**Background**

Survey and security crews need to watch ground that lies tens of kilometres from the nearest road. They work from a car, in open fields, without a runway. They need an electric fixed-wing flying wing drone that sends back live pictures by day and by night.

**Goals**

- Two hours in the air at an average draw of 165 W, and a top speed of 120 km/h.
- Steadied daylight and thermal pictures, all round and from the horizon to straight down. The pilot also needs a fixed forward view.
- Batteries changed in the field with no more than one small hand tool.
- The motor can be made safe from outside.

**Constraints**

- Ready to fly, it fits a load space of 1.45 by 0.6 m. Take-off mass is at most 4.2 kg.
- The crews' chargers serve 21.6 V lithium-ion batteries. No single battery may exceed 160 Wh, the limit for carriage by air passengers.
- Launch is by the crews' rubber catapult, staked to the ground, with a pull of up to 190 N. Its line is at least 2 m long and ends in a ring of 3 mm wire, 20 mm inside. The line may be rearranged.
- It lands on grass or hard earth at a sink rate of up to 1.5 m/s, with the cameras unharmed.
- It works outdoors, in damp grass and spray.
- 300 aircraft a year, at a middle price.
- The maker is a small airframe workshop that builds in batches by hand. It can't pay for hardened steel moulds, and has no staff for long hand lay-up.

**Design reasoning**

**What the brief fixes first**

Two hours at 165 W is 330 Wh. The catapult's 190 N on 3.8 kg is 50 m/s², five times gravity, so everything inside must stand that push aft. A landing at 1.5 m/s brings ½ × 3.8 × 1.5² = 4.3 J, which must not reach the cameras.

**One unbroken wing, motor at the nose**

A span of 1,300 mm fits the load space, so the wing needs no joint and one tube can run through it. The wing area is about 0.38 m², which gives 10 kg/m².

A motor behind the wing would leave the nose free. But motor, blades and hub weigh about 0.2 kg, and moving them 460 mm aft shifts the balance by 0.2 × 460 / 3.8 = 24 mm. The balance marks lie 271 mm ahead of the trailing edge and the neutral point, by estimate, 250. The 21 mm between them would be gone. The motor therefore pulls from the nose.

**Three batteries through one hatch**

A single battery would break the 160 Wh limit. Two of 151 Wh last 302 / 165 = 1.8 hours, which is too short. A third of 75 Wh brings the total to 377 Wh.

The two packs lie in the wide sides of the pod. Each drops through the middle and slides sideways into a fixed socket. The round module then goes between them on a plywood plate, whose edges keep both packs in, and two straps close over the plate. The hatch has two captive screws and one 2.5 mm key fits both.

**Getting the line past the propeller**

A single hook under the belly is the obvious choice. With its seat 350 mm ahead of the trailing edge and 47 below the chord plane, a line 21.7 degrees down passes the blades only 47 + 125 × tan 21.7° = 97 mm below the shaft. The blades reach 138.5, and an electric brake doesn't hold them level.

So there are two hooks, 165 mm each side, for a two-legged bridle. At the blades each leg is about 155 mm aside and 81 down, or 175 from the shaft. The seats lie 79 mm ahead of the marks and 31 below the chord plane; atan(31/79) is 21 degrees, so the pull passes near the centre of mass. Each hook is open aft and sheds its ring. The motor starts only when both rings have dropped.

In a skewed launch one hook may take all 190 N. The hooks are 1.9 mm stainless steel, laser cut; in a straight pull the neck sees about 85 MPa by estimate, against 215. A pull 10 degrees aside also bends the 27 mm overhang sideways: 190 × sin 10° × 27 / 6.8 = 131 MPa at the fork, about 150 in all. Each bolts into a printed nylon foot that is bonded to both skins, because foam alone can't hold a bolt.

**Landing with a camera underneath**

The turret's ball hangs 93 mm below the chord plane and the belly only 47, so a plain belly landing would crush it. A retracting turret needs the room that the batteries fill. Two sprung skids and the two fins hold the chord plane 130 mm up instead, with the ball 37 clear.

Each skid is one bent spring wire of 5.5 mm, with an estimated rate of 13 N/mm. Both together deflect √(2 × 4.3 / 26,000) = 18 mm. The ball sits between skids and fins and drops about 14.

The blades reach 8.5 mm below the standing ground line, so they fold. An upright blade folded to 60 degrees reaches 17 + 121.5 × cos 60° = 78 mm below the shaft. The motor must never run while the aircraft stands on its skids. So the autopilot has to be programmed to keep the throttle shut until the catapult's pull has ended, both rings have had time to drop and the probe reads flying speed, and to shut it again before touchdown. This has to be proved before release, with the blades off, then in trial launches, and costs a little height before the climb.

**Skins, foam and a tube**

Moulded laminate wings need the hand lay-up that the shop can't staff. Here 0.5 mm ASA skins are thermoformed and bonded over routed foam cores. Slots 20 mm wide lighten the cores, and vents join them to the bay.

The spar is a bought carbon tube, 14 × 12 mm and 1,080 long. In a 4 g pull-up each half wing lifts 75 N at about 0.3 m, or 22 N m. On a section modulus of 124 mm³ that is 180 MPa with no help from the skins. Handbooks give about 1,000 for compression along carbon fibres, so the tube must be ordered with its fibres mainly lengthwise.

Tray, ribs and formers are laser-cut plywood with tabs that locate each other. They are 3 mm thick; the firewall and its keel are 6. Pod, belly and hatch are thermoformed ASA, 1.2 mm thick. Brackets, covers and feet with odd shapes are printed in PA12, which needs no tool at 300 sets a year. Hub parts are turned or milled aluminium.

**Motor, elevons and turret: torque needed and given**

- Propeller: even if all 165 W reached the shaft at 6,000 rpm (628 rad/s), it would need 0.26 N m. The motor gives 0.45 lasting. Full throttle, 650 W at 11,000 rpm (1,152 rad/s), takes at most 0.56, within the 0.65 peak but only for short climbs. It runs in its own two ball bearings, and two set screws in closed flats of the shaft carry torque and thrust.
- Elevons: full throw at 120 km/h needs 0.15 N m each. A 12 mm servo arm on an 18 mm horn gives 0.3 lasting and 0.75 peak. The surfaces are spruce on a bonded fabric hinge, and move 25 degrees each way between 30-degree bevels.
- Tilt: a 70 g ball 5 mm out of balance needs 0.07 × 50 × 0.005 = 0.018 N m at launch, against 0.03 lasting.
- Pan: the 29 g tilt motor hangs 28 mm aside. At launch it asks for 0.029 × 50 × 0.028 = 0.041 N m, above the lasting 0.03 but below the 0.05 peak.

Both turret motors are direct drives with their own bearings. A slip ring lets the pan turn without end. Four silicone balls of 1.2 N/mm under 0.14 kg give a natural frequency of √(4,800 / 0.14) / 2π = 29 Hz, well below the propeller's 100 Hz at 6,000 rpm. Their lips could pull out in a landing, so two posts with washers catch the turret after 2 mm.

**Wires and bought units**

Motor, controller, servos, cameras, radios and batteries are bought. A power board joins the batteries through ideal diodes and makes 5, 6 and 12 V; no two of its small plugs are alike. A switch on the belly's flank cuts the motor controller's supply. The airspeed probe and satellite receiver sit under the left wing, away from the batteries and the propeller's wash.

Wing leads lie in channels in the cores, closed by the lower skin. They can't be replaced later, so each servo plugs into a socket in its own bay.

**Order of building and service**

The plywood frame is glued first, then spar, cores, leads, lower skin, hook feet and upper skin. Fins, hooks, elevons and servos follow, then electronics, turret and pod. The belly shell unscrews for access to the boards, after the skids and their clamps come off. The propeller and the hatch go on last.

**Check against the brief**

- Load space: met, 1,300 by 502 mm of 1,450 by 600.
- Mass: not shown until the first aircraft is weighed. The estimate is 3.8 kg of 4.2, with a light foam of about 45 kg/m³. A foam of 150 kg/m³ would bring it to an estimated 4.15 kg, too near the limit to rely on, and move the balance aft.
- Two hours: 377 Wh against 330; to be tested in flight.
- 120 km/h: to be tested. Pitch speed is 0.203 × 11,000 / 60 = 37 m/s, or 134 km/h.
- Pictures: movement met, with endless pan and tilt from 10 degrees above the horizon to 10 past straight down; steadiness to be tested. A clear view all round is missed: the skids hide up to a fifth of the picture, by estimate, at 30 to 75 degrees of pan, each fin hides a strip at about 140 to 155, and the propeller turns across the forward view. A question to the buyer, to be answered before release: is it enough to turn the aircraft when something lies hidden, or are skids that fold in flight, which the model doesn't have, worth their mass and price, though fins and propeller would stay in the picture?
- Pilot's forward view: met straight ahead, by a camera fixed in the leading edge outside the propeller's disc. Beyond about 25 degrees inboard the disc comes into the picture.
- Radio range: not shown. For tens of kilometres the picture and control links have to be worked out, with the ground aerial, and flown before release.
- Batteries: met, 151 Wh at most, one key.
- Motor made safe from outside: met, by the switch on the belly's flank, about 200 mm behind the blades.
- Catapult: to be tested at 190 N. The ring fits: its 3 mm wire has a 10 mm mouth, and its 20 mm eye a 9 mm shank. The aircraft must be aimed within 10 degrees of the line, or one taut leg may come near a blade.
- Landing: to be tested. The wire reaches an estimated 1,370 of 1,440 MPa when the shoes slide; ground that grabs may leave a slight set. That is too close: a 6 mm wire would bring it to about 1,370 × 5.5 / 6 = 1,260, and the grab's drag must be added to the sum before release.
- Damp and spray: to be tested. The belly drains. The bay's plywood and the power board must be varnished, which the model doesn't have yet. The servo frames need it as well, because damp gets in where the pushrods leave their covers.
- Price: not costed. Parts, and the shop's hours at 300 aircraft a year, have to be added up first.

design.py (build123d, millimetres) builds the pieces and their assembly, and ends with product, the parts list, where each made piece names the folder of its shop programs. Its other words: bodies: what moves as one, the first standing still; joins: how the copies of a body hold; joints: a tree, each at 0 in the pose drawn; holds_by: the pair that keeps a setting, or hand, or load; flexible: thin and springy; stops: copies that meet at the end of a range; loops: pins that close a linkage; cables: drawn only; order: each copy with the way it comes from, and how far; show: about six seconds of the product at work; beside: lies by the product; yearly: how many are made in a year; spec: the ratings, loads, sizes and flows of such a product; drives: what moves each axis; balances: it walks, flies, swims or balances. Part 1 of 4:

FILE: design.py
"""Reconnaissance flying wing. x runs along the span (+x is the left wing), y aft from the trailing edge, z up from the chord plane."""

import functools
import math

from build123d import *


GROUND = 130  # the chord plane above the floor, standing on skids and fins
HANDS = (1, -1)  # left wing, right wing
PLY, HEAVY_PLY, PLAY, GLUE = 3, 6, 0.2, 0.1
M2_CLEAR, M3_CLEAR, M3_SINK, SUNK = 2.4, 3.4, 6.9, 0.09

# Wing: a reflexed section, 10 % thick, as (share of the chord, height over chord); both faces end in a plane ramp
SKIN = 0.5
EDGE, RAMP = 0.25, 0.06
TILT = math.degrees(math.atan(RAMP))
UPPER = [(0, 0), (0.006, 0.011), (0.025, 0.024), (0.06, 0.037), (0.12, 0.051), (0.2, 0.061), (0.3, 0.064), (0.45, 0.056), (0.6, 0.038), (0.73, 0.02), (0.84, 0.16 * RAMP)]
LOWER = [(0, 0), (0.006, 0.009), (0.025, 0.018), (0.06, 0.025), (0.12, 0.031), (0.2, 0.035), (0.3, 0.036), (0.42, 0.0335), (0.55, 0.45 * RAMP)]
CENTRE, CHORD, TIP_START, HALF_SPAN = 130, 371, 590, 650
PANEL = [(CENTRE, CHORD), (153, 369.5), (176, 364.5), (222, 350.5), (291, 324.5), (429, 268.5), (TIP_START, 200.5)]  # x, chord
SWEEP, STATIONS = 23, 20
TIP = [(TIP_START, 200.5, 0), (599, 196.5, 3), (609, 191.5, 13.5), (620, 185.5, 29.5), (630, 177.5, 47.5), (639, 167, 68), (645, 155, 86.5), (648.5, 141, 104), (HALF_SPAN, 127, 119)]  # x, nose, tail
BAY_X, BAY_Y = 112, -198  # the bay between the root ribs, ahead of the rear former
CORE_END, CORE_TAIL, CORE_NOSE, CORE_CORNER = 645, -16, 5, 4.2
SLOT, SLOT_PITCH = 20, 25  # slots lighten the cores, narrow enough for the skins to span; they run from x to x, row by row from the spar
SLOTS_AHEAD = [[(145, 265), (275, 395), (405, 520)], [(275, 365), (375, 465)], [(275, 405)], [(275, 345)]]
SLOTS_BEHIND = 3 * [[(158, 237), (316, 440), (446, 585)]] + [[(184, 310), (316, 440), (446, 585)]]
CENTRE_SLOTS, CENTRE_VENT, VENT_FLOOR = 4 * [[(-104, -12), (12, 104)]], 62, -2
SPAR_D, SPAR_BORE, SPAR_LENGTH, SPAR_Y, SPAR_Z = 14, 12, 1080, -165, 2
LEAD_WAY, LEAD_FLOOR, SERVO_LEAD_X, SERVO_LEAD_Y, CAMERA_LEAD_Y = 9, -5, 304, -213, -290  # channels in the cores
TAIL_BUSH_Y, TAIL_BUSH_D, DRAIN_Y, DRAIN_D = -74, 13, -122, 6
MARK_X, MARK_Y, MARK_D, MARK_HIGH = 189, -271, 7, 8  # taken as the balance marks; it balances within 8 behind them, and the neutral point lies 250 ahead of the trailing edge
FIN_X, FIN_NUB = 143, 2
FIN_THICK, FIN_NOSE, FIN_TIP, FIN_TONGUE, FIN_TOP, FIN_BOLTS = 4, -138, 82, (-134, -60), 1.5, [(-123, -16), (-71, -16)]
FOOT_WIDE, FOOT_LAND, FOOT_WALL, FORK, FORK_Z = 20, 4, 1.2, 9, -22

# A launch hook under each wing root, outboard of the propeller's disc, for the two legs of the catapult's bridle
HOOK_X, HOOK_SEAT, HOOK_THICK = 165, (-350, -31), 1.9  # the ring bears at the seat, (y, z)
HOOK_SHANK, HOOK_TOE, HOOK_Z, HOOK_BOLTS = 9, 8, (-29, -17), [(-317.5, -23.5), (-304.5, -23.5)]
HOOK_FOOT, HOOK_FORK, HOOK_WEB, HOOK_TONGUE, HOOK_TOP, HOOK_LEAD_IN = (-330, -270), (-323, -299), 3, (-319, -303), -11, 0.6
LAUNCH_PULL, LAUNCH_DIP, BRIDLE_LEG = 190, 21.7, 2000  # newtons (five times the weight), degrees below the chord, and the shortest leg allowed

# Elevons and their linkage
ELEVON_IN, ELEVON_OUT, ELEVON_CHORDS, ELEVON_GAP, THROW = 149, 552, (46, 27), 0.8, 25
SKEW = math.degrees(math.atan2(ELEVON_CHORDS[0] - ELEVON_CHORDS[1], ELEVON_OUT - ELEVON_IN))
HINGE_GAP, HINGE_SLIT, HINGE_DEEP, HINGE_CLOTH, BEVEL, BEVEL_LAND, REAR_SPAR = 0.4, 0.6, 4, 0.5, 30, 1, 7
LINK_AT, SERVO_AHEAD, ARM, HORN, HORN_THICK, HORN_SLOT, HORN_SUNK = 100, 76, 12, 18, 1.5, (7, 23), 0.3
SERVO_X, SERVO_Y, SERVO_THICK, LUG = (4, 34), (-22.5, 7.5), 10, 1.5  # a 30 x 30 x 10 wing servo about its shaft
SERVO_LUGS, COVER_SEAT = [(12, 11.5), (12, -26.5), (38, -7.5)], -LUG / 2 - 3.5
BLIND_BARREL, BLIND_LONG, BLIND_FLANGE = 3, 2.8, (6, 0.5)  # M2 blind nuts behind the servo frames
POCKET_AT, POCKET, POCKET_R = (23, -7.5), (68, 52), 5
SERVO_PLUG, SERVO_SOCKET, SOCKET_AT, PLUG_IN = (7.9, 14.5, 2.7), (10.4, 18, 4), (50, -17), 9  # the three-pole plug of 2.54 pitch
CLEVIS, CLEVIS_FORK, CLEVIS_WIDE, ROD_D, ROD_LENGTH, ROD_THREAD = 22, 14, 4.4, 2, 46, 12
PIN_D, PIN_LONG, PIN_GROOVE, CLIP = 2, 6, 4.6, (1.5, 4, 0.4)  # a headed pin, grooved for a DIN 6799 clip of size 1.5
LINK = math.hypot(SERVO_AHEAD, HORN - ARM)
LINK_SLOPE = math.degrees(math.atan2(ARM - HORN, SERVO_AHEAD))

# Sensor bay under the left wing, outside the propeller's wash and away from the batteries; it takes a servo frame
SENSOR_BAY, SENSOR_FLOOR, SENSOR_LEAD_X = (210, -243), -10.9, 260
MAST_AT, MAST, MAST_WALL, PITOT_Z, PITOT_D, PITOT_LONG, SPIGOT, NIPPLE = (-2, -17), (11, 30), 1.2, -42, 4, 70, (8, 11), (1.8, 5, 2.8)  # nipples: diameter, length, pitch
SATELLITE_AT, SENSOR_AT, PITOT_Y = (21.5, -7.5), (-1, 6.5), MAST_AT[1] - MAST[1] / 2 - 2

# Pod: half outlines from the tail to the nose
POD_WALL, POD_MIDDLE, NOSE_Y, NOSE_R, CONE_Y, CONE_R = 1.2, -290, -463, 16.5, -444, 26
POD_HIGH, POD_FULL, POD_LEAN, BELLY_FLOOR = 70, 2.8, 0.03, -46
INLETS, INLET, AIR_OUTLETS, AIR_OUTLET = [(22, y) for y in (-425, -431, -437)], (24, 3), [(28, y) for y in (-160, -154, -148)], (36, 3)  # cooling air
DRAINS, BELLY_DRAIN = [(15, -347), (68, -334), (30, -196)], 3
BELLY_FLAT = (0.75, 0.55)  # the flat of the belly as a share of the outline: sides and nose, tail
POD_FOOT = [(0, -92), (25, -94.5), (45, -100.5), (67, -113), (90, -137), (106, -165), (117.5, -202), (123, -250), (123.5, -300), (122, -345), (114.5, -374), (104, -396), (91, -419), (75, -437.5), (55, -448.5), (30, -453), (0, -454)]
BELLY_FOOT = [*POD_FOOT[:10], (116, -376), (105.5, -402), (94.2, -422.8), (79.3, -440.2), (59.6, -451.5), (39.8, -456.5), (20, -458.6), (0, -459)]  # flush with the flange, so that a folded blade finds no ledge
FLANGE_TAIL = [(0, -87.5), (25, -90), (44, -95.5), (69, -109.5), (93.5, -135), (109, -163), (120, -200), (125.5, -250), (126.5, -300)]
FLANGE_STEP = (126.5, -377)
FLANGE_NOSE = [(120, -378), (114.5, -385.5), (105, -405.5), (95, -423.5), (80, -441), (60, -452.5), (40, -457.5), (22, -459.5)]
HATCH = [(0, -111.5), (16, -113.5), (30, -122.5), (41.5, -147), (48.5, -198), (52.5, -265), (53, -330), (52, -375), (48.5, -402), (42, -421), (28, -434.5), (0, -440.5)]
LAND, RECESS, RIM_POINTS = 4.5, 1.8, 96
TAB_X, TAB_Y, TAB_SLOT, TAB_TOP = 70.5, (-336, -314), (-338.5, -307), 80

# Plywood frame
TRAY_TOP = -3
TRAY_UNDER = TRAY_TOP - PLY
TRAY_NOSE, FORMER_Y, FIREWALL_Y, FIREWALL_HALF, FIREWALL_TOP, MOTOR_GAP = -422, -339.5, -407, 28, 31, 24
TRAY_TABS, TAB_LONG, FORMER_TABS, FORMER_TAB, REAR_TAB_X = (-240, -318), 20, 15, 8, 24
KEEL_TAB, KEEL_NOTCH = -384, -18
DECK_Z, DECK_Y, RAIL_X, RAIL_TAB, TONGUE_Y, TONGUE_WIDE = 22, -180, 49, (-190.5, 10), -151, 15.5
LATCH_Y, LATCH_D, LATCH_SCREWS, LATCH_THICK, KEY_Y, KEY_WIDE = -172.5, 19, 6, 3.04, -412, 19
HATCH_SCREW, FERRULE_D, FERRULE_HIGH, HATCH_POST_D, POST_SPIGOT = 12, 6.4, 6, 12, 1.8  # two captive M3 screws hold the hatch
REAR_SEAT, FRONT_SEAT = DECK_Z + 2 * PLY + 3, FIREWALL_TOP + 5.5  # where their heads bear
POSTS, POST_LONG = [(57.5, -212), (41, -398)], TRAY_UNDER - BELLY_FLOOR

# Two sprung skids, ahead of the turret and outside its forward view. Each gives 13 N/mm; a sink of 1.5 m/s takes 14 mm of the ball's 37
SKID_D, SKID_BEND, SKID_X, SKID_Y, STUB, SPLAY, RUNNER = 5.5, 14, 38, (-388, -330), 37.5, 40, 60
SHOE, SOLE, MOUNT_WIDE, MOUNT_WALL, CLAMP_THICK, CLAMP_SCREWS = (22, 80), 6, 22, 2, 6.8, 6.8
BELLY_UNDER = BELLY_FLOOR - POD_WALL
BAR, BAR_Z = SKID_Y[1] - SKID_Y[0], BELLY_UNDER - (SKID_D + GLUE) / 2
LEG = (GROUND - SOLE + BAR_Z) / math.cos(math.radians(SPLAY))

# Batteries, controller and avionics
PAD = 2
MODULE_D, MODULE_LONG, MODULE_Y, MODULE_TIES, TIE = 61, 95, -282, (-261.5, -306.5), 1.2
STRAP_Y, STRAP_LONG, STRAP_WIDE, STRAP = (-217, -352.5), 79, 19, 1.5
PLATE_HALF, MODULE_PLUG, TRAY_WINDOW = 51.7, (22, -238.5), ((-37, 37), (-316, -258))  # the module lifts out on its plate
PACK, PACK_AT, PACK_CAP, PACK_BANDS, BAND = (55, 132, 37), (80.5, -294), (23, 16, 21), 40, (8, 2)  # twelve 18650 cells; an end cap holds their protection board and plug
PORTAL_LEG, PORTAL_TOP, POST_TAB = 8, 48, 16
ESC_X, ESC_Y, ESC_WIDE, ESC_HIGH, ESC_TIES = (-37, 58), -383.5, 36, 16, (-22.5, 25.5)
STACK, STACK_X, STACK_Y, SPACER, PCB = 30.5, 80, (-244, -316), 8, 1.6  # autopilot pattern 30.5 mm, M3
POWER_BOARD, POWER_CORNER, POWER_Y = (54, 114), 3, -280
POWER_HOLES = [(x, y) for x in (22.5, -22.5) for y in (-52.5, 7, 52.5)]
INPUTS, XT30_PITCH, ESC_OUTLET, XT60_PITCH = [(x, -2) for x in (-16.5, 0, 16.5)], 5, (0, -48.5), 7.2  # XT30 for left pack, module and right pack, and an XT60 for the controller, from the board's middle
OUTLETS, PILOT_OUTLET, SWITCH_INLET = [(18, 15.5), (19, 27)], (0, 53), (22, -35)  # no two small plugs are alike: 12 V on JST XH, 6 V on JST VH, 5 V with the readings on a six-pole JST PH, the safety switch on a two-pole one
ESC_LEAD_HOLE, PACK_LEAD_HOLE, RADIO_LEAD_HOLE = (70, -391), (98, -215), (77, -206)
SOCKET_BODY, SOCKET_FLANGE, SOCKET_SCREWS, SOCKET_MOUTH, XT60_IN, XT60_GRIP = (15.6, 9), (27, 12, 3), 20.5, 6, 7, (16, 8, 8)  # XT60E panel socket, two M2.5
SWITCH_AT, SWITCH_TILT, SWITCH_D = (-111.9, -278, -30), 32, 12  # on a flat of the belly's right flank

# Motor and propeller
CROSS_THICK, CROSS_BOLT, MOTOR_CIRCLE = 3.04, 18, 25  # motor face: four M3 on a 25 mm circle
MOTOR_D, MOTOR_BASE, MOTOR_LONG, SHAFT_D, SHAFT_FLAT, SHAFT_END = 41, 7, 31, 5, 2, -468
MOTOR_Y = FIREWALL_Y - HEAVY_PLY - CROSS_THICK
DRIVER_Y, DRIVER_D, DRIVER_THICK, DRIVER_HUB, DRIVER_LONG, STEM_D, STEM_LONG, STEM_PLAIN = -471, 27, 11, 14, 21, 6, 18, 8
SET_SCREW_BACK, FLAT_LONG, DOWEL_X, DOWEL_DEEP = 6, 3.2, 7.5, 6.5
SET_SCREWS = (110, 200)  # at these angles they balance the drive pin and the blade bolts' nuts
YOKE_THICK, YOKE_HIGH, BLADE_PIN, BLADE_ROOT, BLADE_EYE = 7.5, 14, 17, 8, 4  # blade root 8 wide on a 3 mm pin
WASHER_D, WASHER_THICK, SPINNER_D, SPINNER_LONG = 14, 2, 13, 19.5
PROP_R, PROP_PITCH, FOLD = 138.5, 203, 33
BLADE = [(27, 9, 7, 5), (35, 17, 5, 9.5), (50, 23, 3.6, 10), (70, 26, 2.8, 9), (100, 25, 2.2, 7.5), (122, 19, 1.6, 6.3), (133, 12, 1.2, 5.7), (PROP_R, 4, 0.8, 5.5)]  # radius, chord, thickness, lead

# Wing camera
CAMERA_X, CAMERA_Y, CAMERA_Z, CAMERA_BODY, NOTCH, NOTCH_Y = -193, -351.5, 2, (21.5, 20, 19), 25, -339.5
PLATE_X, PLATE_Y, PLATE_STEP, PLATE_SCREW, PLUG_D = (-215.5, -146.5), -307, -325, (-195.5, -319.5), 12
CAMERA_ROOM = 38

# Turret under the belly
TURRET_Y, TURRET_HOLE, TILT_Z, TILT_RANGE = -290, 87, -65, (-10, 100)
WELL_R, WELL_WALL, WELL_ROOF, WELL_RIM, SEAL_SQUEEZE, WELL_LEADS = 45, 1, 1.5, 48.5, 0.6, (6, -10.5)
ISOLATORS, ISOLATOR, NECK_D, TURRET_PLATE = (54, 40), 9, 4.5, 1.5
CATCH_R, CATCH_D, CATCH_PILOT, CATCH_PLAY, CATCH_DROP, CATCH_EAR, CATCH_WASHER = 34.5, 6.4, 2.3, 1.6, 2, 15, (3.2, 12, 1)  # two anti-drop posts, whose washers catch the turret plate in a landing
SLIP_RING, SPINDLE_D, STOP_R, STOP_D, OVERRUN = (6.4, 9), 3.5, 12.5, 4, 5
GIMBAL_D, GIMBAL_HIGH, GIMBAL_BORE, STATOR_CIRCLE, ROTOR_CIRCLE = 28, 13, 6.5, 19, 12
BALL_R, BALL_FLAT, BALL_WALL, BALL_SIDE, BALL_SCREWS = 28, 22, 1.6, 3, [(13, 14), (13, -14)]
YOKE_WALL, EYE_X, EYE_BODY, LENS_D = 3.5, 8.5, (16, 14, 16), 11
PAN_Z = TRAY_UNDER - WELL_ROOF - ISOLATOR - TURRET_PLATE
CATCH_Z, CATCHES = PAN_Z - CATCH_DROP, [(0, way * CATCH_R) for way in HANDS]
YOKE_Z = PAN_Z - GIMBAL_HIGH
ARM_X = BALL_FLAT + GIMBAL_HIGH
IDLER_X, IDLER_SEAT = BALL_FLAT + 2, 9.03

ON = (Align.CENTER, Align.CENTER, Align.MIN)
UNDER = (Align.CENTER, Align.CENTER, Align.MAX)


# ---------------------------------------------------------------- shapes that several pieces share

def both_sides(half):
    """A closed outline from its half at +x."""
    return [*half, *((-x, y) for x, y in reversed(half) if x)]


def mirrored(*points):
    return [(hand * x, y) for x, y in points for hand in HANDS]


def between(xs, ys, r=0):
    """A rectangle from its limits, added to no sketch."""
    face = Face.make_rect(abs(xs[1] - xs[0]), abs(ys[1] - ys[0])).translate((sum(xs) / 2, sum(ys) / 2))
    return face.fillet_2d(r, face.vertices()) if r else face


def block(xs, ys, zs):
    return Solid.extrude(between(xs, ys).translate((0, 0, zs[0])), (0, 0, zs[1] - zs[0]))


def handed(shape, hand):
    return shape if hand > 0 else shape.mirror(Plane.YZ)


def ramp(y):
    """Half the wing's thickness over the plane ramps."""
    return EDGE + SKIN - RAMP * (y + SKIN)


def foil(x, nose, tail, side, inset):
    """Half a section at x, above (side 1) or below the chord plane, inset from the outer face."""
    shares, chord, out = UPPER if side > 0 else LOWER, nose - tail - 2 * SKIN, SKIN - inset
    points = [Vector(x, SKIN - nose + s * chord, side * (h * chord + EDGE * min(1, 8 * s))) for s, h in shares]
    steps, rise, aft = [math.sqrt(s) for s, _ in shares], Vector(0, 0, side), Vector(0, 1, -side * RAMP).normalized()
    ways = [rise, *((b - a).normalized() + (c - b).normalized() for a, b, c in zip(points, points[1:], points[2:])), aft]
    points = [p + Vector(0, -w.Z, w.Y).normalized() * out * side for p, w in zip(points, ways)]
    curve = Edge.make_spline(points, [rise * (points[1].Z * side / steps[1]), aft * 2 * steps[-1] * chord], parameters=steps, scale=False)
    end = -tail - max(inset, 0)
    corners = [points[-1], points[-1] + aft * ((end - points[-1].Y) / aft.Y), Vector(x, end, 0), points[0]]
    return Wire([curve, *(Edge.make_line(a, b) for a, b in zip(corners, corners[1:]))])


@functools.cache
def centre_body(side, inset):
    return Solid.extrude(Face(foil(-CENTRE, CHORD, 0, side, inset)), (2 * CENTRE, 0, 0))


def leading_edge():
    """The left panel's leading edge in plan; its parameter runs evenly with x."""
    return Edge.make_spline([(x, -chord) for x, chord in PANEL], [(1, 0), (1, math.tan(math.radians(SWEEP)))], parameters=[x for x, _ in PANEL], scale=False)


@functools.cache
def panel_body(side, inset):
    edge = leading_edge().geom_adaptor()
    stations = [edge.Value(CENTRE + (TIP_START - CENTRE) * k / STATIONS) for k in range(STATIONS + 1)]
    return Solid.make_loft([foil(p.X(), -p.Y(), 0, side, inset) for p in stations])


@functools.cache
def tip_body(side, inset):
    return Solid.make_loft([foil(x - inset / 2 * ((x - TIP_START) / (HALF_SPAN - TIP_START)) ** 12, nose, tail, side, inset) for x, nose, tail in TIP])


@functools.cache
def wing_body(side, inset):
    panel, tip = panel_body(side, inset), tip_body(side, inset)
    return centre_body(side, inset).fuse(panel, tip, handed(panel, -1), handed(tip, -1))


def root_section(side, inset):
    """Half the root section, laid flat as (y, z)."""
    return Plane.YZ.to_local_coords(Face(foil(0, CHORD, 0, side, inset)))


@functools.cache
def wing_top(x, y):
    body = centre_body(1, 0) if abs(x) < CENTRE else panel_body(1, 0)
    return max(p.Z for p, _ in body.find_intersection_points(Axis((abs(x), y, 0), (0, 0, 1))))


def hinge_place(hand):
    """On the hinge line at the elevon's inner end, x along the line."""
    return Pos(hand * ELEVON_IN, -ELEVON_CHORDS[0]) * Rot(0, 0, hand * SKEW)


def servo_place(hand):
    """On the servo's shaft, in the plane of the linkage."""
    return hinge_place(hand) * Pos(hand * LINK_AT, -SERVO_AHEAD)


def hinge_band(front, back, gap=0.0):
    """The plan of a strip along the left hinge, from front to back of the line and gap short of both ends."""
    slope, stretch = math.tan(math.radians(SKEW)), 1 / math.cos(math.radians(SKEW))
    corners = [(ELEVON_IN + gap, front), (ELEVON_OUT - gap, front), (ELEVON_OUT - gap, back), (ELEVON_IN + gap, back)]
    return Face(Wire.make_polygon([(x, -ELEVON_CHORDS[0] + (x - ELEVON_IN) * slope + v * stretch) for x, v in corners]))


def servo_pocket(grow):
    return Pos(*POCKET_AT) * between((-POCKET[0] / 2 - grow, POCKET[0] / 2 + grow), (-POCKET[1] / 2 - grow, POCKET[1] / 2 + grow), POCKET_R + grow)


def fin_plan(wide, grow, r=0):
    """A strip along the left fin's tongue, and grow past its ends."""
    return between((FIN_X - wide / 2, FIN_X + wide / 2), (FIN_TONGUE[0] - grow, FIN_TONGUE[1] + grow), r)


def hook_plan(wide, ys, grow=0.0, r=0):
    """A strip along the left launch hook, and grow past its ends."""
    return between((HOOK_X - wide / 2, HOOK_X + wide / 2), (ys[0] - grow, ys[1] + grow), r)


def camera_room():
    return between((CAMERA_X - CAMERA_ROOM / 2, CAMERA_X + CAMERA_ROOM / 2), (-CHORD - 20, NOTCH_Y + 3), CORE_CORNER)


def inset_points(half, inset):
    points = [Vector(p) for p in both_sides(half)]
    ways = [(b - a).normalized() + (c - b).normalized() for a, b, c in zip([points[-1], *points], points, [*points[1:], points[0]])]
    return [p + Vector(w.Y, -w.X).normalized() * inset for p, w in zip(points, ways)]


def oval(half, inset=0.0, across=1.0, behind=1.0, z=0.0):
    """A smooth closed line through a half outline: inset, then drawn in toward the pod's middle by the shares across (also ahead) and behind. z: one height, or one for each point."""
    plain, steps = inset_points(half, 0), [0.0]
    for a, b in zip(plain, [*plain[1:], plain[0]]):
        steps.append(steps[-1] + (b - a).length)
    heights = z if isinstance(z, list) else [z] * len(plain)
    drawn = [Vector(p.X * across, POD_MIDDLE + (p.Y - POD_MIDDLE) * (behind if p.Y > POD_MIDDLE else across), h) for p, h in zip(inset_points(half, inset), heights)]
    return Wire([Edge.make_spline(drawn, periodic=True, parameters=steps)])


def in_arcs(edge, count=12):
    """A closed line as a chain of equal arcs."""
    return Wire([edge.trim(k / count, (k + 1) / count) for k in range(count)])


@functools.cache
def dome(side, inset):
    """The pod above the chord plane (side 1) or the flat-bottomed belly below it, lofted through level rings."""
    rings = []
    for degrees in range(0, 82, 9):
        c, s = math.cos(math.radians(degrees)), math.sin(math.radians(degrees))
        if side > 0:
            r = (c ** POD_FULL + s ** POD_FULL) ** (-1 / POD_FULL)
            share = r * c * (1 - POD_LEAN * r * s)
            rings.append(oval(POD_FOOT, inset, share, share, (POD_HIGH - inset) * r * s))
        else:
            s /= math.sin(math.radians(81))
            c = (c - math.cos(math.radians(81)) * s) * (1 - POD_LEAN * s)
            rings.append(oval(BELLY_FOOT, inset * (1 - 0.85 * s ** 3), *(flat + (1 - flat) * c for flat in BELLY_FLAT), (BELLY_FLOOR - POD_WALL + inset) * s))
    return Solid.make_loft(rings)


def nose_cone(side, inset):
    """Half the cone round the shaft; it runs on past the nose."""
    slope = (CONE_R - NOSE_R) / (CONE_Y - NOSE_Y)
    thin = inset * math.hypot(1, slope)
    outline = [(0, CONE_Y + inset), (CONE_R - thin + slope * inset, CONE_Y + inset), (NOSE_R - thin - slope * (4 + inset), NOSE_Y - 4 - inset), (0, NOSE_Y - 4 - inset)]
    return Solid.revolve(Face(Wire.make_polygon(outline)), 180, Axis((0, 0, 0), (0, -side, 0)))


@functools.cache
def hatch_rim(out):
    """Points and normals on the dome, round the hatch from its left side and out beyond its edge."""
    line = oval(HATCH, -out).edge().geom_adaptor()
    places = [line.Value(line.LastParameter() * ((k / RIM_POINTS + 0.25) % 1)) for k in range(RIM_POINTS)]
    return [max(dome(1, 0).find_intersection_points(Axis((p.X(), p.Y(), 0), (0, 0, 1))), key=lambda hit: hit[0].Z) for p in places]


def recess_cutter(inset):
    """The hatch's seat: its flank slopes from the land up to the dome."""
    foot = [p + n * (-1.5 * RECESS - inset) for p, n in hatch_rim(LAND - 0.8 + inset / 2)]
    brim = [p + n * (0.5 * RECESS - inset) for p, n in hatch_rim(LAND + 2 + inset / 2)]
    rings = [[(p.X, p.Y, 5) for p in foot], foot, brim, [(p.X, p.Y, POD_HIGH + 10) for p in brim]]
    return Solid.make_loft([in_arcs(Edge.make_spline([Vector(p) for p in ring], periodic=True, parameters=list(range(RIM_POINTS + 1)))) for ring in rings], ruled=True)


def switch_place():
    """On the safety switch's flat, z outward."""
    return Pos(*SWITCH_AT) * Rot(0, -90 - SWITCH_TILT, 0)


@functools.cache
def pod_body(side, inset):
    """Dome, nose cone and the saddle over the wing, inset from the shell's outer face."""
    with BuildPart() as body:
        add(dome(side, inset))
        if side > 0:
            add(recess_cutter(inset), mode=Mode.SUBTRACT)
            add(dome(side, 0.9 * inset + RECESS))  # the land is drawn thinner
        else:
            add(switch_place() * block((-20, 20), (-90, 90), (-inset, 10)), mode=Mode.SUBTRACT)
        add(nose_cone(side, inset))
        add(centre_body(side, inset - POD_WALL - (GLUE if side > 0 else PLAY + GLUE)))
    return body.part


def flange_outline():
    with BuildSketch() as outline:
        with BuildLine():
            Spline(*FLANGE_TAIL, tangents=[(1, 0), (0, -1)])
            Polyline(FLANGE_TAIL[-1], FLANGE_STEP, FLANGE_NOSE[0])
            Spline(*FLANGE_NOSE)
            Polyline(FLANGE_NOSE[-1], (NOSE_R + 1, NOSE_Y), (0, NOSE_Y))
            mirror(about=Plane.YZ)
        make_face()
    return outline.sketch


# ---------------------------------------------------------------- wing

def skin_openings(side):
    with BuildSketch() as openings:
        add(between((-BAY_X - PLAY, BAY_X + PLAY), (-CHORD - 20, BAY_Y + PLAY), 2))
        add(camera_room())
        for hand in HANDS:
            notch = hinge_band(-HINGE_GAP, 60)
            add(handed(notch.fillet_2d(1.6, notch.vertices()), hand))
        with Locations((0, TAIL_BUSH_Y)):
            Circle(TAIL_BUSH_D / 2 + PLAY)
        with Locations((0, DRAIN_Y)):
            Circle(DRAIN_D / 2 + PLAY + GLUE)
        if side > 0:
            with Locations(*mirrored((MARK_X, MARK_Y))):
                Circle(MARK_D / 2 + PLAY)
            with Locations(PLATE_SCREW):
                Circle(2)
        else:  # servo bays, the forks of fins and launch hooks, and the sensor bay
            for hand in HANDS:
                add([handed(servo_place(1) * servo_pocket(PLAY), hand), handed(fin_plan(FORK + 2 * PLAY, 1.5, 1.6), hand)])
                add(handed(hook_plan(FORK + 1.6, HOOK_FORK, 0.8, 1.6), hand))
            add(Pos(*SENSOR_BAY) * servo_pocket(PLAY))
    return openings.sketch


def skin(side):
    with BuildPart() as piece:
        add(wing_body(side, 0))
        add(wing_body(side, SKIN), mode=Mode.SUBTRACT)
        extrude(skin_openings(side).translate((0, 0, -30)), amount=60, dir=(0, 0, 1), mode=Mode.SUBTRACT)
    return piece.part


def make_upper_skin():
    return skin(1)


def make_lower_skin():
    return skin(-1)


def core_slots(hand):
    """The lightening slots of an outer core or the centre one, as (start, end, y)."""
    sides = ((SLOTS_AHEAD, -1), (SLOTS_BEHIND, 1)) if hand else ((CENTRE_SLOTS, 1),)
    return [(start, end, SPAR_Y + way * k * SLOT_PITCH) for rows, way in sides for k, row in enumerate(rows, 1) for start, end in row]


def core_plan(hand):
    """A core seen from above, for the left (1) or right wing, or the centre (0). Its nose and tip stop short, for a bead of filled epoxy that backs the skins' seam"""
    with BuildSketch() as plan:
        if hand:
            root = BAY_X + PLY
            with BuildLine():
                nose = leading_edge().translate((0, CORE_NOSE))
                add(nose)
                tip = [row for row in TIP if row[0] <= CORE_END]
                front = Spline(*((x, CORE_NOSE - y) for x, y, _ in tip))
                back = Spline(*((x, CORE_TAIL - y) for x, _, y in tip))
                Line(front @ 1, back @ 1)
                Polyline(back @ 0, (root, CORE_TAIL), (root, CORE_NOSE - CHORD), nose @ 0)
            make_face()
            seat = hinge_band(-HINGE_GAP - REAR_SPAR, 60)
            add(seat.fillet_2d(CORE_CORNER, seat.vertices()), mode=Mode.SUBTRACT)
            with Locations((MARK_X, MARK_Y)):
                Circle(MARK_D / 2 + GLUE, mode=Mode.SUBTRACT)
            add(fin_plan(FOOT_WIDE + 2 * GLUE, FOOT_LAND + GLUE, CORE_CORNER), mode=Mode.SUBTRACT)
            add(hook_plan(FOOT_WIDE + 2 * GLUE, HOOK_FOOT, GLUE, CORE_CORNER), mode=Mode.SUBTRACT)
        else:
            add(between((-BAY_X, BAY_X), (BAY_Y, CORE_TAIL)))
            with Locations((0, TAIL_BUSH_Y)):
                Circle(TAIL_BUSH_D / 2 + GLUE, mode=Mode.SUBTRACT)
            with Locations((0, DRAIN_Y)):
                Circle(DRAIN_D / 2 + GLUE, mode=Mode.SUBTRACT)
        for start, end, y in core_slots(hand):
            with Locations(((start + end) / 2, y)):
                SlotOverall(end - start, SLOT, mode=Mode.SUBTRACT)
        if hand < 0:
            mirror(about=Plane.YZ, mode=Mode.REPLACE)
            add(camera_room(), mode=Mode.SUBTRACT)
            with Locations(PLATE_SCREW):
                Circle(PLUG_D / 2 + GLUE, mode=Mode.SUBTRACT)
    return plan.sketch


def channel(*points):
    """The plan of a routed lead channel."""
    with BuildSketch() as plan:
        for a, b in zip(points, points[1:]):
            way = Vector(b) - Vector(a)
            with Locations((Vector(a) + Vector(b)) / 2):
                SlotCenterToCenter(way.length, LEAD_WAY, rotation=math.degrees(math.atan2(way.Y, way.X)))
    return plan.sketch


def bay_pockets(place):
    """The seat of a servo frame, and the room behind it."""
    return [(place * servo_pocket(PLAY), LUG / 2 + PLY),
            (place * between((-5, SERVO_LUGS[2][0] + 4), (SERVO_LUGS[1][1] - 3.5, SERVO_LUGS[0][1] + 3.5), CORE_CORNER), SERVO_THICK / 2 + 1)]


def core_pockets(hand):
    """Pockets in the underside of a core, as (plan, height of the floor). Every slot breathes into the bay through a vent"""
    if not hand:
        return [(channel((x, BAY_Y), (x, SPAR_Y + len(CENTRE_SLOTS) * SLOT_PITCH)), VENT_FLOOR) for x in (CENTRE_VENT, -CENTRE_VENT)]
    pockets = [*bay_pockets(servo_place(1)), (channel((SERVO_LEAD_X, SPAR_Y + 24), (SERVO_LEAD_X, SPAR_Y)), VENT_FLOOR),
               (channel((CENTRE, SPAR_Y), (CENTRE, SERVO_LEAD_Y), (BAY_X, SERVO_LEAD_Y)), LEAD_FLOOR)]
    for rows, way in ((SLOTS_AHEAD, -1), (SLOTS_BEHIND, 1)):
        for x in ((start + end) / 2 for start, end in rows[0]):
            reach = sum(any(start < x < end for start, end in row) for row in rows)
            pockets.append((channel((x, SPAR_Y), (x, SPAR_Y + way * reach * SLOT_PITCH)), VENT_FLOOR))
    pockets = [(handed(plan, hand), floor) for plan, floor in pockets]
    if hand > 0:
        return [*pockets, *bay_pockets(Pos(*SENSOR_BAY)), (channel((SENSOR_LEAD_X, SENSOR_BAY[1]), (SENSOR_LEAD_X, SERVO_LEAD_Y), (CENTRE, SERVO_LEAD_Y)), LEAD_FLOOR)]
    turn = CAMERA_X + 10
    return [*pockets, (channel((turn, NOTCH_Y), (turn, CAMERA_LEAD_Y), (-BAY_X, CAMERA_LEAD_Y)), LEAD_FLOOR)]


@functools.cache
def core_body(hand):
    inset = SKIN + GLUE
    halves = [centre_body(side, inset).fuse(handed(panel_body(side, inset), hand), handed(tip_body(side, inset), hand)) if hand
              else Solid.make_loft([foil(x, CHORD, 0, side, inset) for x in (-CENTRE, 0, CENTRE)]) for side in HANDS]
    return halves[0].fuse(halves[1])


def spar_channel():
    """Open below, with a round floor and round ends; the servo lead runs under the spar."""
    r = SPAR_D / 2 + GLUE
    with BuildPart() as room:
        with BuildSketch(Plane.XY.offset(SPAR_Z)):
            with Locations((0, SPAR_Y)):
                SlotCenterToCenter(SPAR_LENGTH, 2 * r)
        extrude(amount=-30)
        with Locations((0, SPAR_Y, SPAR_Z)):
            Cylinder(r, SPAR_LENGTH, rotation=(0, 90, 0))
            with GridLocations(SPAR_LENGTH, 0, 2, 1):
                Sphere(r)
    return room.part


def core(hand):
    """It lies on its lower ramp, as it comes out of the slab"""
    with BuildPart() as piece:
        add(core_body(hand))
        extrude(core_plan(hand), amount=30, both=True, mode=Mode.INTERSECT)
        add(spar_channel(), mode=Mode.SUBTRACT)
        for plan, floor in core_pockets(hand):
            extrude(plan.translate((0, 0, floor)), amount=30, dir=(0, 0, -1), mode=Mode.SUBTRACT)
        add(piece.part.transformed(rotate=(-TILT, 0, 0)), mode=Mode.REPLACE)
    return piece.part


def make_left_core():
    return core(1)


def make_right_core():
    return core(-1)


def make_centre_core():
    return core(0)


def make_main_spar():
    with BuildPart() as piece:
        Cylinder(SPAR_D / 2, SPAR_LENGTH)
        Hole(SPAR_BORE / 2)
    return piece.part


def make_root_rib():
    with BuildPart() as piece:
        with BuildSketch():
            add([root_section(side, SKIN + GLUE) for side in HANDS])
            add(between((CORE_NOSE - CHORD, 2 * CORE_TAIL), (-30, 30)), mode=Mode.INTERSECT)
            with Locations((SPAR_Y, SPAR_Z)):
                Circle(SPAR_D / 2 + GLUE, mode=Mode.SUBTRACT)
            with Locations(*((y, TRAY_TOP - PLY / 2) for y in TRAY_TABS)):
                Rectangle(TAB_LONG + PLAY, PLY + PLAY, mode=Mode.SUBTRACT)
            with Locations((BAY_Y - PLY / 2, 7)):
                Rectangle(PLY + PLAY, 10 + PLAY, mode=Mode.SUBTRACT)
            for y in (SERVO_LEAD_Y, CAMERA_LEAD_Y):
                add(between((y - LEAD_WAY / 2, y + LEAD_WAY / 2), (-20, LEAD_FLOOR), 2), mode=Mode.SUBTRACT)
            with Locations((-240, 10), (-290, 10)):
                SlotOverall(36, 11, mode=Mode.SUBTRACT)
        extrude(amount=PLY)
    return piece.part


def wedge(inset):
    """The room between the two plane ramps."""
    front = -2 * ELEVON_CHORDS[0]
    outline = [(0, front, inset - ramp(front)), (0, 0, inset - ramp(0)), (0, 0, ramp(0) - inset), (0, front, ramp(front) - inset)]
    return Solid.extrude(Face(Wire.make_polygon(outline)), (HALF_SPAN, 0, 0))


def make_rear_spar():
    with BuildPart() as piece:
        extrude(hinge_band(-HINGE_GAP - REAR_SPAR, -HINGE_GAP, CORE_CORNER), amount=10, both=True)
        add(wedge(SKIN + GLUE), mode=Mode.INTERSECT)
        extrude(hinge_band(-HINGE_GAP - HINGE_DEEP, 0), amount=HINGE_SLIT / 2, both=True, mode=Mode.SUBTRACT)
    return piece.part


def horn_slot():
    return between((LINK_AT - HORN_THICK / 2 - GLUE, LINK_AT + HORN_THICK / 2 + GLUE), (HORN_SLOT[0] - 1, HORN_SLOT[1] + 1), 0.8)


def elevon(hand):
    with BuildPart() as piece:
        rise = 6
        back = HINGE_GAP + rise * math.tan(math.radians(BEVEL))
        with BuildSketch(Plane(hinge_place(1) * Plane.YZ.offset(-10).location)):  # bevelled above and below the hinge
            Polygon((HINGE_GAP, -BEVEL_LAND), (back, -BEVEL_LAND - rise), (60, -BEVEL_LAND - rise), (60, BEVEL_LAND + rise), (back, BEVEL_LAND + rise), (HINGE_GAP, BEVEL_LAND), align=None)
        extrude(amount=ELEVON_OUT)
        extrude(hinge_band(-5, 60, ELEVON_GAP), amount=10, both=True, mode=Mode.INTERSECT)
        add(wedge(0), mode=Mode.INTERSECT)
        extrude(hinge_band(0, HINGE_GAP + HINGE_DEEP), amount=HINGE_SLIT / 2, both=True, mode=Mode.SUBTRACT)
        extrude(Pos(0, 0, HORN_SUNK) * hinge_place(1) * horn_slot(), amount=10, dir=(0, 0, -1), mode=Mode.SUBTRACT)
        if hand < 0:
            mirror(about=Plane.YZ, mode=Mode.REPLACE)
    return piece.part


def make_left_elevon():
    return elevon(1)


def make_right_elevon():
    return elevon(-1)


def make_hinge_strip():
    with BuildPart() as piece:
        with BuildSketch():
            Rectangle(ELEVON_OUT - ELEVON_IN - 8, 2 * (HINGE_GAP + HINGE_DEEP - GLUE))
        extrude(amount=HINGE_CLOTH)
    return piece.part


def make_horn():
    hinge_y = (hinge_place(1) * Pos(LINK_AT, 0)).position.Y
    front, back = HORN_SLOT
    seat = lambda v: (v, -ramp(hinge_y + v) - GLUE)
    with BuildPart() as piece:
        with BuildSketch():
            Polygon((front, HORN_SUNK), seat(front), seat(front - 3), (-3.2, 1.4 - HORN), (2.2, -2.7 - HORN), (back + 4, -4), seat(back + 4), seat(back), (back, HORN_SUNK), align=None)
            with Locations((0, -HORN)):
                Circle(3.6)
                Circle((PIN_D + 0.1) / 2, mode=Mode.SUBTRACT)
        extrude(amount=HORN_THICK)
    return piece.part


def make_servo_frame():
    with BuildPart() as piece:
        with BuildSketch():
            add(servo_pocket(0))
            add(between((SERVO_X[0] - PLAY, SERVO_X[1] + PLAY), (SERVO_Y[0] - PLAY, SERVO_Y[1] + PLAY)), mode=Mode.SUBTRACT)
            add(between((-4, SERVO_X[0] + 2), (-7, 7), 1), mode=Mode.SUBTRACT)
            with Locations(*SERVO_LUGS):
                Circle((BLIND_BARREL + GLUE) / 2, mode=Mode.SUBTRACT)
        extrude(amount=PLY)
    return piece.part


def servo_cover(hand):
    """Flush in the lower skin; its three posts clamp the servo's lugs, and a fairing shields the arm"""
    shaft_y, wall = servo_place(1).position.Y, 1.2
    face = Plane((0, 0, -ramp(shaft_y)), x_dir=(1, 0, 0), z_dir=(0, -RAMP, 1))
    tail = POCKET_AT[1] + POCKET[1] / 2
    rows = [(-30, 2.5, 2), (-22, 5.5, 7), (-10, 7, 11), (4, 7, 12.5), (tail - 0.5, 7, 13)]  # y, half width, depth

    def fairing(inset):
        return Solid.make_loft([Wire.make_ellipse(w - inset, h - inset, Plane((0, y + inset * (2 if y > 10 else 1), 0), x_dir=(1, 0, 0), z_dir=(0, 1, 0))) for y, w, h in rows])

    with BuildPart() as piece:
        add(face * fairing(0))
        split(bisect_by=face.offset(wall / 2), keep=Keep.BOTTOM)
        extrude(face * servo_pocket(-PLAY), amount=wall)
        with BuildSketch(Plane.XY.offset(-LUG / 2)):
            with Locations(*SERVO_LUGS):
                Circle(3.5)
        extrude(amount=-9)
        add(face * block((7.5, 60), (-40, 30), (-5, 0)), mode=Mode.SUBTRACT)
        add(face * fairing(wall), mode=Mode.SUBTRACT)
        with Locations(Plane.XY.offset(COVER_SEAT)):
            with Locations(*SERVO_LUGS):
                Cylinder(2.4, 8, align=UNDER, mode=Mode.SUBTRACT)
                Hole(M2_CLEAR / 2 + GLUE)
        if hand < 0:
            mirror(about=Plane.YZ, mode=Mode.REPLACE)
    return piece.part


def make_left_servo_cover():
    return servo_cover(1)


def make_right_servo_cover():
    return servo_cover(-1)


def make_pushrod():  # M2 at both ends
    with BuildPart() as piece:
        Cylinder(ROD_D / 2, ROD_LENGTH, align=ON)
    return piece.part


def make_sensor_cover():
    """Flush in the lower skin. It carries the satellite receiver, the airspeed sensor and, on a hollow mast, the probe, so that the hoses are fitted on the bench"""
    (x, y), (wide, long) = MAST_AT, MAST
    nose = Plane((x, PITOT_Y, PITOT_Z), x_dir=(1, 0, 0), z_dir=(0, 1, 0))
    with BuildPart() as piece:
        extrude(servo_pocket(-PLAY).translate((0, 0, SENSOR_FLOOR)), amount=5, dir=(0, 0, -1))
        add(panel_body(-1, 0).translate((-SENSOR_BAY[0], -SENSOR_BAY[1], 0)), mode=Mode.INTERSECT)
        with BuildSketch(Plane.XY.offset(SENSOR_FLOOR)):
            with Locations(*SERVO_LUGS):
                Circle(3.5)
        extrude(amount=LUG / 2 - SENSOR_FLOOR)
        with BuildSketch(Plane.XY.offset(SENSOR_FLOOR)):
            with Locations(MAST_AT):
                Ellipse(wide / 2, long / 2)
        extrude(amount=PITOT_Z - SENSOR_FLOOR)
        with BuildSketch(Plane.XY.offset(PITOT_Z).shift_origin(nose.origin)):  # the probe's socket, with a round tail
            pod = between((0, wide / 2 + 0.5), (0, long + 4))
            add(pod.fillet_2d(wide / 2, [pod.vertices().group_by(Axis.Y)[-1].sort_by(Axis.X)[-1]]))
        revolve(axis=Axis(nose.origin, nose.z_dir))
        with BuildSketch(Plane.XY.offset(SENSOR_FLOOR)):
            with Locations((x, y + 2)):
                Ellipse(wide / 2 - MAST_WALL - 0.4, long / 2 - MAST_WALL - 2)
        extrude(amount=PITOT_Z - SENSOR_FLOOR, mode=Mode.SUBTRACT)
        with Locations(nose):
            Cylinder(SPIGOT[0] / 2 + GLUE, SPIGOT[1], align=ON, mode=Mode.SUBTRACT)
            Cylinder(SPIGOT[0] / 2 - 0.5, long - 4, align=ON, mode=Mode.SUBTRACT)
        with Locations(*((*lug, COVER_SEAT) for lug in SERVO_LUGS)):
            Cylinder(2.4, 12, align=UNDER, mode=Mode.SUBTRACT)
            Cylinder(M2_CLEAR / 2 + GLUE, 6, align=ON, mode=Mode.SUBTRACT)
    return piece.part


def make_fin():
    """Bolted in its foot, and the weaker of the two. Its trailing edge stands out behind the wing's."""
    front, back = FIN_TONGUE
    root = lambda y: (y, -ramp(y) - PLAY - GLUE)
    with BuildPart() as piece:
        with BuildSketch() as outline:
            Polygon(root(FIN_NOSE), (FIN_NOSE, FORK_Z), (FIN_NUB - FIN_TIP, -GROUND), (FIN_NUB, -GROUND), root(FIN_NUB), root(back), (back, FIN_TOP), (front, FIN_TOP), root(front), align=None)
            fillet(outline.vertices().group_by(Axis.Y)[0].sort_by(Axis.X)[0], 30)
            fillet(outline.vertices().group_by(Axis.Y)[0].sort_by(Axis.X)[-1], 10)
            with Locations(*FIN_BOLTS):
                Circle(M3_CLEAR / 2, mode=Mode.SUBTRACT)
        extrude(amount=FIN_THICK)
    return piece.part

def make_fin_foot():
    """Two flanges, bonded inside both skins, spread a sideways landing; the fork below them holds the fin. It serves either wing"""
    (front, back), inset = FIN_TONGUE, SKIN + GLUE
    with BuildPart() as piece:
        extrude(fin_plan(FOOT_WIDE, FOOT_LAND, CORE_CORNER), amount=20, both=True)
        add(centre_body(1, inset).fuse(centre_body(-1, inset)).translate((FIN_X, 0, 0)), mode=Mode.INTERSECT)
        inner = centre_body(1, inset + FOOT_WALL).fuse(centre_body(-1, inset + FOOT_WALL)).translate((FIN_X, 0, 0))
        with BuildSketch(mode=Mode.PRIVATE) as pockets:
            with Locations((FIN_X, (front + back) / 2)):
                with GridLocations(FOOT_WIDE, (back - front) / 3, 2, 3):
                    Rectangle(FOOT_WIDE - FORK + 1, (back - front) / 3 - FOOT_WALL)
        add(extrude(pockets.sketch, amount=20, both=True, mode=Mode.PRIVATE) & inner, mode=Mode.SUBTRACT)
        extrude(fin_plan(FORK, 0), amount=-FORK_Z, dir=(0, 0, -1))
        fillet(piece.edges().filter_by(Axis.X).group_by(Axis.Z)[0], 5)
        extrude(fin_plan(FIN_THICK + PLAY, PLAY).translate((0, 0, FIN_TOP + PLAY)), amount=30, dir=(0, 0, -1), mode=Mode.SUBTRACT)
        with Locations(*(Pos(FIN_X, y, z) * Rot(0, 90, 0) for y, z in FIN_BOLTS)):
            Cylinder(M3_CLEAR / 2, FOOT_WIDE, mode=Mode.SUBTRACT)
        add(piece.part.translate((-FIN_X, 0, 0)), mode=Mode.REPLACE)
    return piece.part


def hook_foot(hand):
    """Two flanges, bonded inside both skins, spread the catapult's pull; the fork below them holds the launch hook"""
    (front, back), inset, slit = HOOK_FOOT, SKIN + GLUE, HOOK_THICK + PLAY
    bay, mouth = (back - front - FOOT_LAND) / 2, (slit + 2 * HOOK_LEAD_IN) / math.sqrt(2)
    with BuildPart() as piece:
        extrude(hook_plan(FOOT_WIDE, HOOK_FOOT, r=CORE_CORNER), amount=30, both=True)
        add(core_body(1), mode=Mode.INTERSECT)
        inner = panel_body(1, inset + FOOT_WALL).fuse(panel_body(-1, inset + FOOT_WALL))
        with BuildSketch(mode=Mode.PRIVATE) as pockets:
            with Locations((HOOK_X, (front + back) / 2)):
                with GridLocations(FOOT_WIDE, bay, 2, 2):
                    Rectangle(FOOT_WIDE - HOOK_WEB, bay - FOOT_WALL)
        add(extrude(pockets.sketch, amount=30, both=True, mode=Mode.PRIVATE) & inner, mode=Mode.SUBTRACT)
        extrude(hook_plan(FORK, HOOK_FORK).translate((0, 0, HOOK_Z[0])), amount=HOOK_TOP + FOOT_LAND - HOOK_Z[0], dir=(0, 0, 1))
        fillet(piece.edges().filter_by(Axis.X).group_by(Axis.Z)[0], 5)
        extrude(hook_plan(slit, HOOK_FORK).translate((0, 0, HOOK_Z[1])), amount=30, dir=(0, 0, -1), mode=Mode.SUBTRACT)
        extrude(hook_plan(slit, HOOK_TONGUE, PLAY).translate((0, 0, HOOK_TOP + PLAY)), amount=30, dir=(0, 0, -1), mode=Mode.SUBTRACT)
        with Locations(Pos(HOOK_X, sum(HOOK_FORK) / 2, HOOK_Z[0]) * Rot(0, 45, 0)):  # the lead-in at the slit's mouth
            Box(mouth, back - front, mouth, mode=Mode.SUBTRACT)
        with Locations(*(Pos(HOOK_X, y, z) * Rot(0, 90, 0) for y, z in HOOK_BOLTS)):
            Cylinder(M3_CLEAR / 2, FOOT_WIDE, mode=Mode.SUBTRACT)
        if hand < 0:
            add(block((0, HALF_SPAN), (CAMERA_LEAD_Y - LEAD_WAY / 2, CAMERA_LEAD_Y + LEAD_WAY / 2), (-20, LEAD_FLOOR)), mode=Mode.SUBTRACT)  # bridges the wing camera's lead
            mirror(about=Plane.YZ, mode=Mode.REPLACE)
        add(piece.part.translate((-hand * HOOK_X, 0, 0)), mode=Mode.REPLACE)
    return piece.part


def make_left_hook_foot():
    return hook_foot(1)


def make_right_hook_foot():
    return hook_foot(-1)


def make_launch_hook():
    """Its seat lies ahead of and below the centre of mass, so that a line from a ground stake lifts the nose. Open aft, it sheds the ring.
    The bridle passes outside the blades wherever they stop. The motor is off until both rings have dropped"""
    (y, z), (under, top), tail = HOOK_SEAT, HOOK_Z, HOOK_FORK[1]
    nose, toe = y - HOOK_SHANK, y + HOOK_TOE
    with BuildPart() as piece:
        with BuildSketch() as outline:
            Polygon((tail, top), (y, top), (nose, top - 5), (nose, z - 6), (toe, z - 10), (toe, z - 5), (y, z - 2.5), (y, z + 6), (HOOK_BOLTS[0][0], under), (tail, under), align=None)
            heel = outline.vertices().group_by(Axis.X)[-1].sort_by(Axis.Y)[0]
            fillet([corner for corner in outline.vertices() if corner != heel], 2)
            fillet(outline.vertices().sort_by_distance(heel)[0], 5)
            add(between(HOOK_TONGUE, (top - 2, HOOK_TOP), 2))
            with Locations(*HOOK_BOLTS):
                Circle(M3_CLEAR / 2, mode=Mode.SUBTRACT)
        extrude(amount=HOOK_THICK)
    return piece.part


TAIL_BUSH_HIGH, TAIL_BUSH_SUNK, TAIL_BUSH_BOSS = 9.5, 1.5, 7


def make_tail_bush():
    with BuildPart() as piece:
        Cylinder(TAIL_BUSH_D / 2, TAIL_BUSH_HIGH - TAIL_BUSH_SUNK, align=ON)
        chamfer(piece.edges().filter_by(GeomType.CIRCLE).sort_by(Axis.Z)[-1], 0.3)
        Cylinder(TAIL_BUSH_BOSS / 2, TAIL_BUSH_HIGH, align=ON)
        Hole(2)
    return piece.part


def make_drain_bush():
    with BuildPart() as piece:
        add(centre_body(1, -1.1).translate((0, -DRAIN_Y, 0)))
        add(centre_body(1, -GLUE).translate((0, -DRAIN_Y, 0)), mode=Mode.SUBTRACT)
        Cylinder(7.5, 60, mode=Mode.INTERSECT)
        with BuildSketch(Plane.XY.offset(-ramp(DRAIN_Y))):
            Circle(DRAIN_D / 2)
        extrude(amount=ramp(DRAIN_Y) + wing_top(0, DRAIN_Y) + 0.6)
        Hole(1.5)
    return piece.part


def make_balance_mark():
    with BuildPart() as piece:
        Cylinder(MARK_D / 2, MARK_HIGH, align=UNDER)
        chamfer(piece.edges().filter_by(GeomType.CIRCLE).sort_by(Axis.Z)[-1], 0.5)
    return piece.part


# ---------------------------------------------------------------- pod

def clamp_screws():
    return [(hand * SKID_X + way * CLAMP_SCREWS, sum(SKID_Y) / 2) for hand in HANDS for way in HANDS]


def pod_openings(side):
    with BuildSketch() as openings:
        if side > 0:
            add(Face(in_arcs(oval(HATCH).edge(), 11)))
            with Locations(*mirrored((TAB_X, sum(TAB_SLOT) / 2))):
                SlotOverall(TAB_SLOT[1] - TAB_SLOT[0], PLY + 0.8, rotation=90)
        else:  # turret, skids, cooling air, drains and screws
            with Locations((0, TURRET_Y)):
                Circle(TURRET_HOLE / 2)
            with Locations(*mirrored((SKID_X, SKID_Y[0] + SKID_BEND / 2))):
                SlotCenterToCenter(SKID_BEND, SKID_D + 1, rotation=90)
            with Locations(*mirrored(*INLETS)):
                SlotOverall(*INLET)
            with Locations(*mirrored(*AIR_OUTLETS)):
                SlotOverall(*AIR_OUTLET)
            with Locations(*mirrored(*DRAINS)):
                Circle(BELLY_DRAIN / 2)
            with Locations(*mirrored(*POSTS), *clamp_screws()):
                Circle(1.9)
    return openings.sketch


def pod_shell(side):
    with BuildPart() as piece:
        add(pod_body(side, 0))
        extrude(between((-CENTRE, CENTRE), (NOSE_Y - 2, POD_MIDDLE)), amount=side * POD_WALL)
        extrude(flange_outline(), amount=POD_HIGH + 10, dir=(0, 0, side), mode=Mode.INTERSECT)
        add(pod_body(side, POD_WALL), mode=Mode.SUBTRACT)
        extrude(pod_openings(side).translate((0, 0, 26 * side)), amount=POD_HIGH, dir=(0, 0, side), mode=Mode.SUBTRACT)
        if side < 0:
            with Locations(switch_place()):
                Cylinder(SWITCH_D / 2 + GLUE, 10, mode=Mode.SUBTRACT)
    return piece.part


def make_pod_shell():
    return pod_shell(1)


def make_belly_shell():
    return pod_shell(-1)


HATCH_UNDER = RECESS - 0.2


def hatch_plan():
    with BuildSketch() as plan:
        add(Face(oval(HATCH, 2 - LAND)))
        with Locations((0, LATCH_Y), (0, KEY_Y)):
            Circle(3.5, mode=Mode.SUBTRACT)
        with Locations((0, HATCH[0][1] + 0.3 + 12)):  # a notch at the tail, for a finger nail
            Circle(12, mode=Mode.SUBTRACT)
    return plan.sketch


def make_hatch_cover():
    with BuildPart() as piece:
        add(dome(1, HATCH_UNDER - POD_WALL))
        add(dome(1, HATCH_UNDER), mode=Mode.SUBTRACT)
        extrude(hatch_plan(), amount=POD_HIGH + 10, dir=(0, 0, 1), mode=Mode.INTERSECT)
    return piece.part


def hatch_post(y, foot, seat, spigot=0):
    """A post bonded under the hatch cover, with a captive screw whose head bears at seat. A spigot lifts it over the latch disc's screws."""
    with BuildPart() as piece:
        with Locations((0, 0, spigot)):
            Cylinder(HATCH_POST_D / 2, POD_HIGH, align=ON)
        Cylinder(3.5, seat - foot, align=ON)
        add(dome(1, HATCH_UNDER + GLUE).translate((0, -y, -foot)), mode=Mode.INTERSECT)
        with Locations((0, 0, seat - foot)):
            Cylinder(FERRULE_D / 2 + PLAY, POD_HIGH, align=ON, mode=Mode.SUBTRACT)
        Hole(M3_CLEAR / 2)
    return piece.part


def make_rear_hatch_post():
    """Stands on the latch disc"""
    return hatch_post(LATCH_Y, DECK_Z + 2 * PLY, REAR_SEAT, POST_SPIGOT)


def make_front_hatch_post():
    """Stands on the keyhole tab"""
    return hatch_post(KEY_Y, FIREWALL_TOP, FRONT_SEAT)


# ---------------------------------------------------------------- plywood frame

def pack_screws():
    """The avionics' screws on the right (-x) and left side of the tray."""
    right = [(-STACK_X + a * STACK / 2, y + b * STACK / 2) for y in STACK_Y for a in HANDS for b in HANDS]
    return right + [(STACK_X + x, POWER_Y + y) for x, y in POWER_HOLES]


def isolator_places():
    return [(a * ISOLATORS[0] / 2, TURRET_Y + b * ISOLATORS[1] / 2) for a in HANDS for b in HANDS]


PACK_FRONT, PACK_BACK = PACK_AT[1] - PACK[1] / 2, PACK_AT[1] + PACK[1] / 2
PACK_Z = TRAY_TOP + BAND[1] + PACK[2] / 2
CAP_X, CAP_Y = PACK_AT[0] - PACK[0] / 2 + PACK_CAP[0], PACK_BACK + PACK_CAP[1] / 2  # where a pack's plug leaves its cap
PORTAL = (PACK_FRONT - PLAY, PACK_BACK + PACK_CAP[1] + PLAY)
PORTAL_FEET = (PORTAL[0] - PORTAL_LEG / 2, PORTAL[1] + PORTAL_LEG / 2)
POST_X = CAP_X + SOCKET_MOUTH + PLY / 2


def socket_cutout():
    """An XT60E's opening, along x."""
    with BuildSketch() as cutout:
        Rectangle(SOCKET_BODY[0] + 2 * PLAY, SOCKET_BODY[1] + 2 * PLAY)
        SlotCenterToCenter(SOCKET_SCREWS, 2.9)
    return cutout.sketch


def make_tray():
    rear, former = BAY_Y - PLY, FORMER_Y - PLY / 2
    with BuildPart() as piece:
        with BuildSketch() as outline:
            Polygon(*both_sides([(BAY_X, rear), (BAY_X, -354), (80, TRAY_NOSE), (MOTOR_GAP, TRAY_NOSE), (MOTOR_GAP, FIREWALL_Y)]), align=None)
            fillet(outline.vertices().group_by(Axis.Y)[0], 7)
            with Locations(*((0, y) for y in TRAY_TABS)):
                Rectangle(2 * (BAY_X + PLY), TAB_LONG)
            with Locations(*mirrored((REAR_TAB_X, rear))):
                Rectangle(TAB_LONG, 2 * PLY)
            with Locations(*mirrored((FORMER_TABS, former))):
                Rectangle(FORMER_TAB + PLAY, PLY + PLAY, mode=Mode.SUBTRACT)
            with Locations((0, KEEL_TAB)):
                Rectangle(HEAVY_PLY + PLAY, TAB_LONG + PLAY, mode=Mode.SUBTRACT)
            with Locations(*mirrored(*((STRAP_LONG / 2 - STRAP / 2, y) for y in STRAP_Y))):
                RectangleRounded(2.6, STRAP_WIDE + 1.5, 0.6, mode=Mode.SUBTRACT)
            with Locations(*((x, ESC_Y + way * (ESC_WIDE + TIE) / 2) for x in ESC_TIES for way in HANDS)):
                Rectangle(3.4, 2.2, mode=Mode.SUBTRACT)
            add(between(*TRAY_WINDOW, 10), mode=Mode.SUBTRACT)  # for the module's ties and the isolators' heads
            add(Pos(*MODULE_PLUG) * socket_cutout(), mode=Mode.SUBTRACT)
            with Locations(*mirrored(*((TAB_X, y) for y in PORTAL_FEET))):
                Rectangle(PLY + PLAY, PORTAL_LEG + PLAY, mode=Mode.SUBTRACT)
            with Locations(*mirrored((POST_X, CAP_Y + 3))):
                Rectangle(PLY + PLAY, POST_TAB + PLAY, mode=Mode.SUBTRACT)
            with Locations(*mirrored(PACK_LEAD_HOLE)):
                RectangleRounded(14, 14, 4, mode=Mode.SUBTRACT)
            with Locations(*mirrored(RADIO_LEAD_HOLE)):
                Circle(2.5, mode=Mode.SUBTRACT)
            with Locations(ESC_LEAD_HOLE):  # passes an XT60 plug
                SlotOverall(22, 12, rotation=90, mode=Mode.SUBTRACT)
            with Locations(*mirrored(*POSTS)):
                Circle(M3_CLEAR / 2, mode=Mode.SUBTRACT)
        extrude(amount=PLY)
        with Locations(*((x, y, PLY) for x, y in pack_screws())):  # flush under the packs
            CounterSinkHole(M3_CLEAR / 2, M3_SINK / 2, counter_sink_angle=90)
    return piece.part


def make_rear_former():
    with BuildPart() as piece:
        with BuildSketch():
            Polygon(*both_sides([(BAY_X, -11.5), (BAY_X, 19.5), (60, 19.5), (56, DECK_Z + PLY - 1)]), align=None)
            with Locations((0, 7)):
                Rectangle(2 * (BAY_X + PLY), 10)
            with Locations(*mirrored((REAR_TAB_X, TRAY_TOP - PLY / 2))):
                Rectangle(TAB_LONG + PLAY, PLY + PLAY, mode=Mode.SUBTRACT)
            for hand in HANDS:  # the centre core's vents
                add(handed(between((CENTRE_VENT - LEAD_WAY / 2, CENTRE_VENT + LEAD_WAY / 2), (-20, TRAY_UNDER - 2), 2), hand), mode=Mode.SUBTRACT)
        extrude(amount=PLY)
    return piece.part
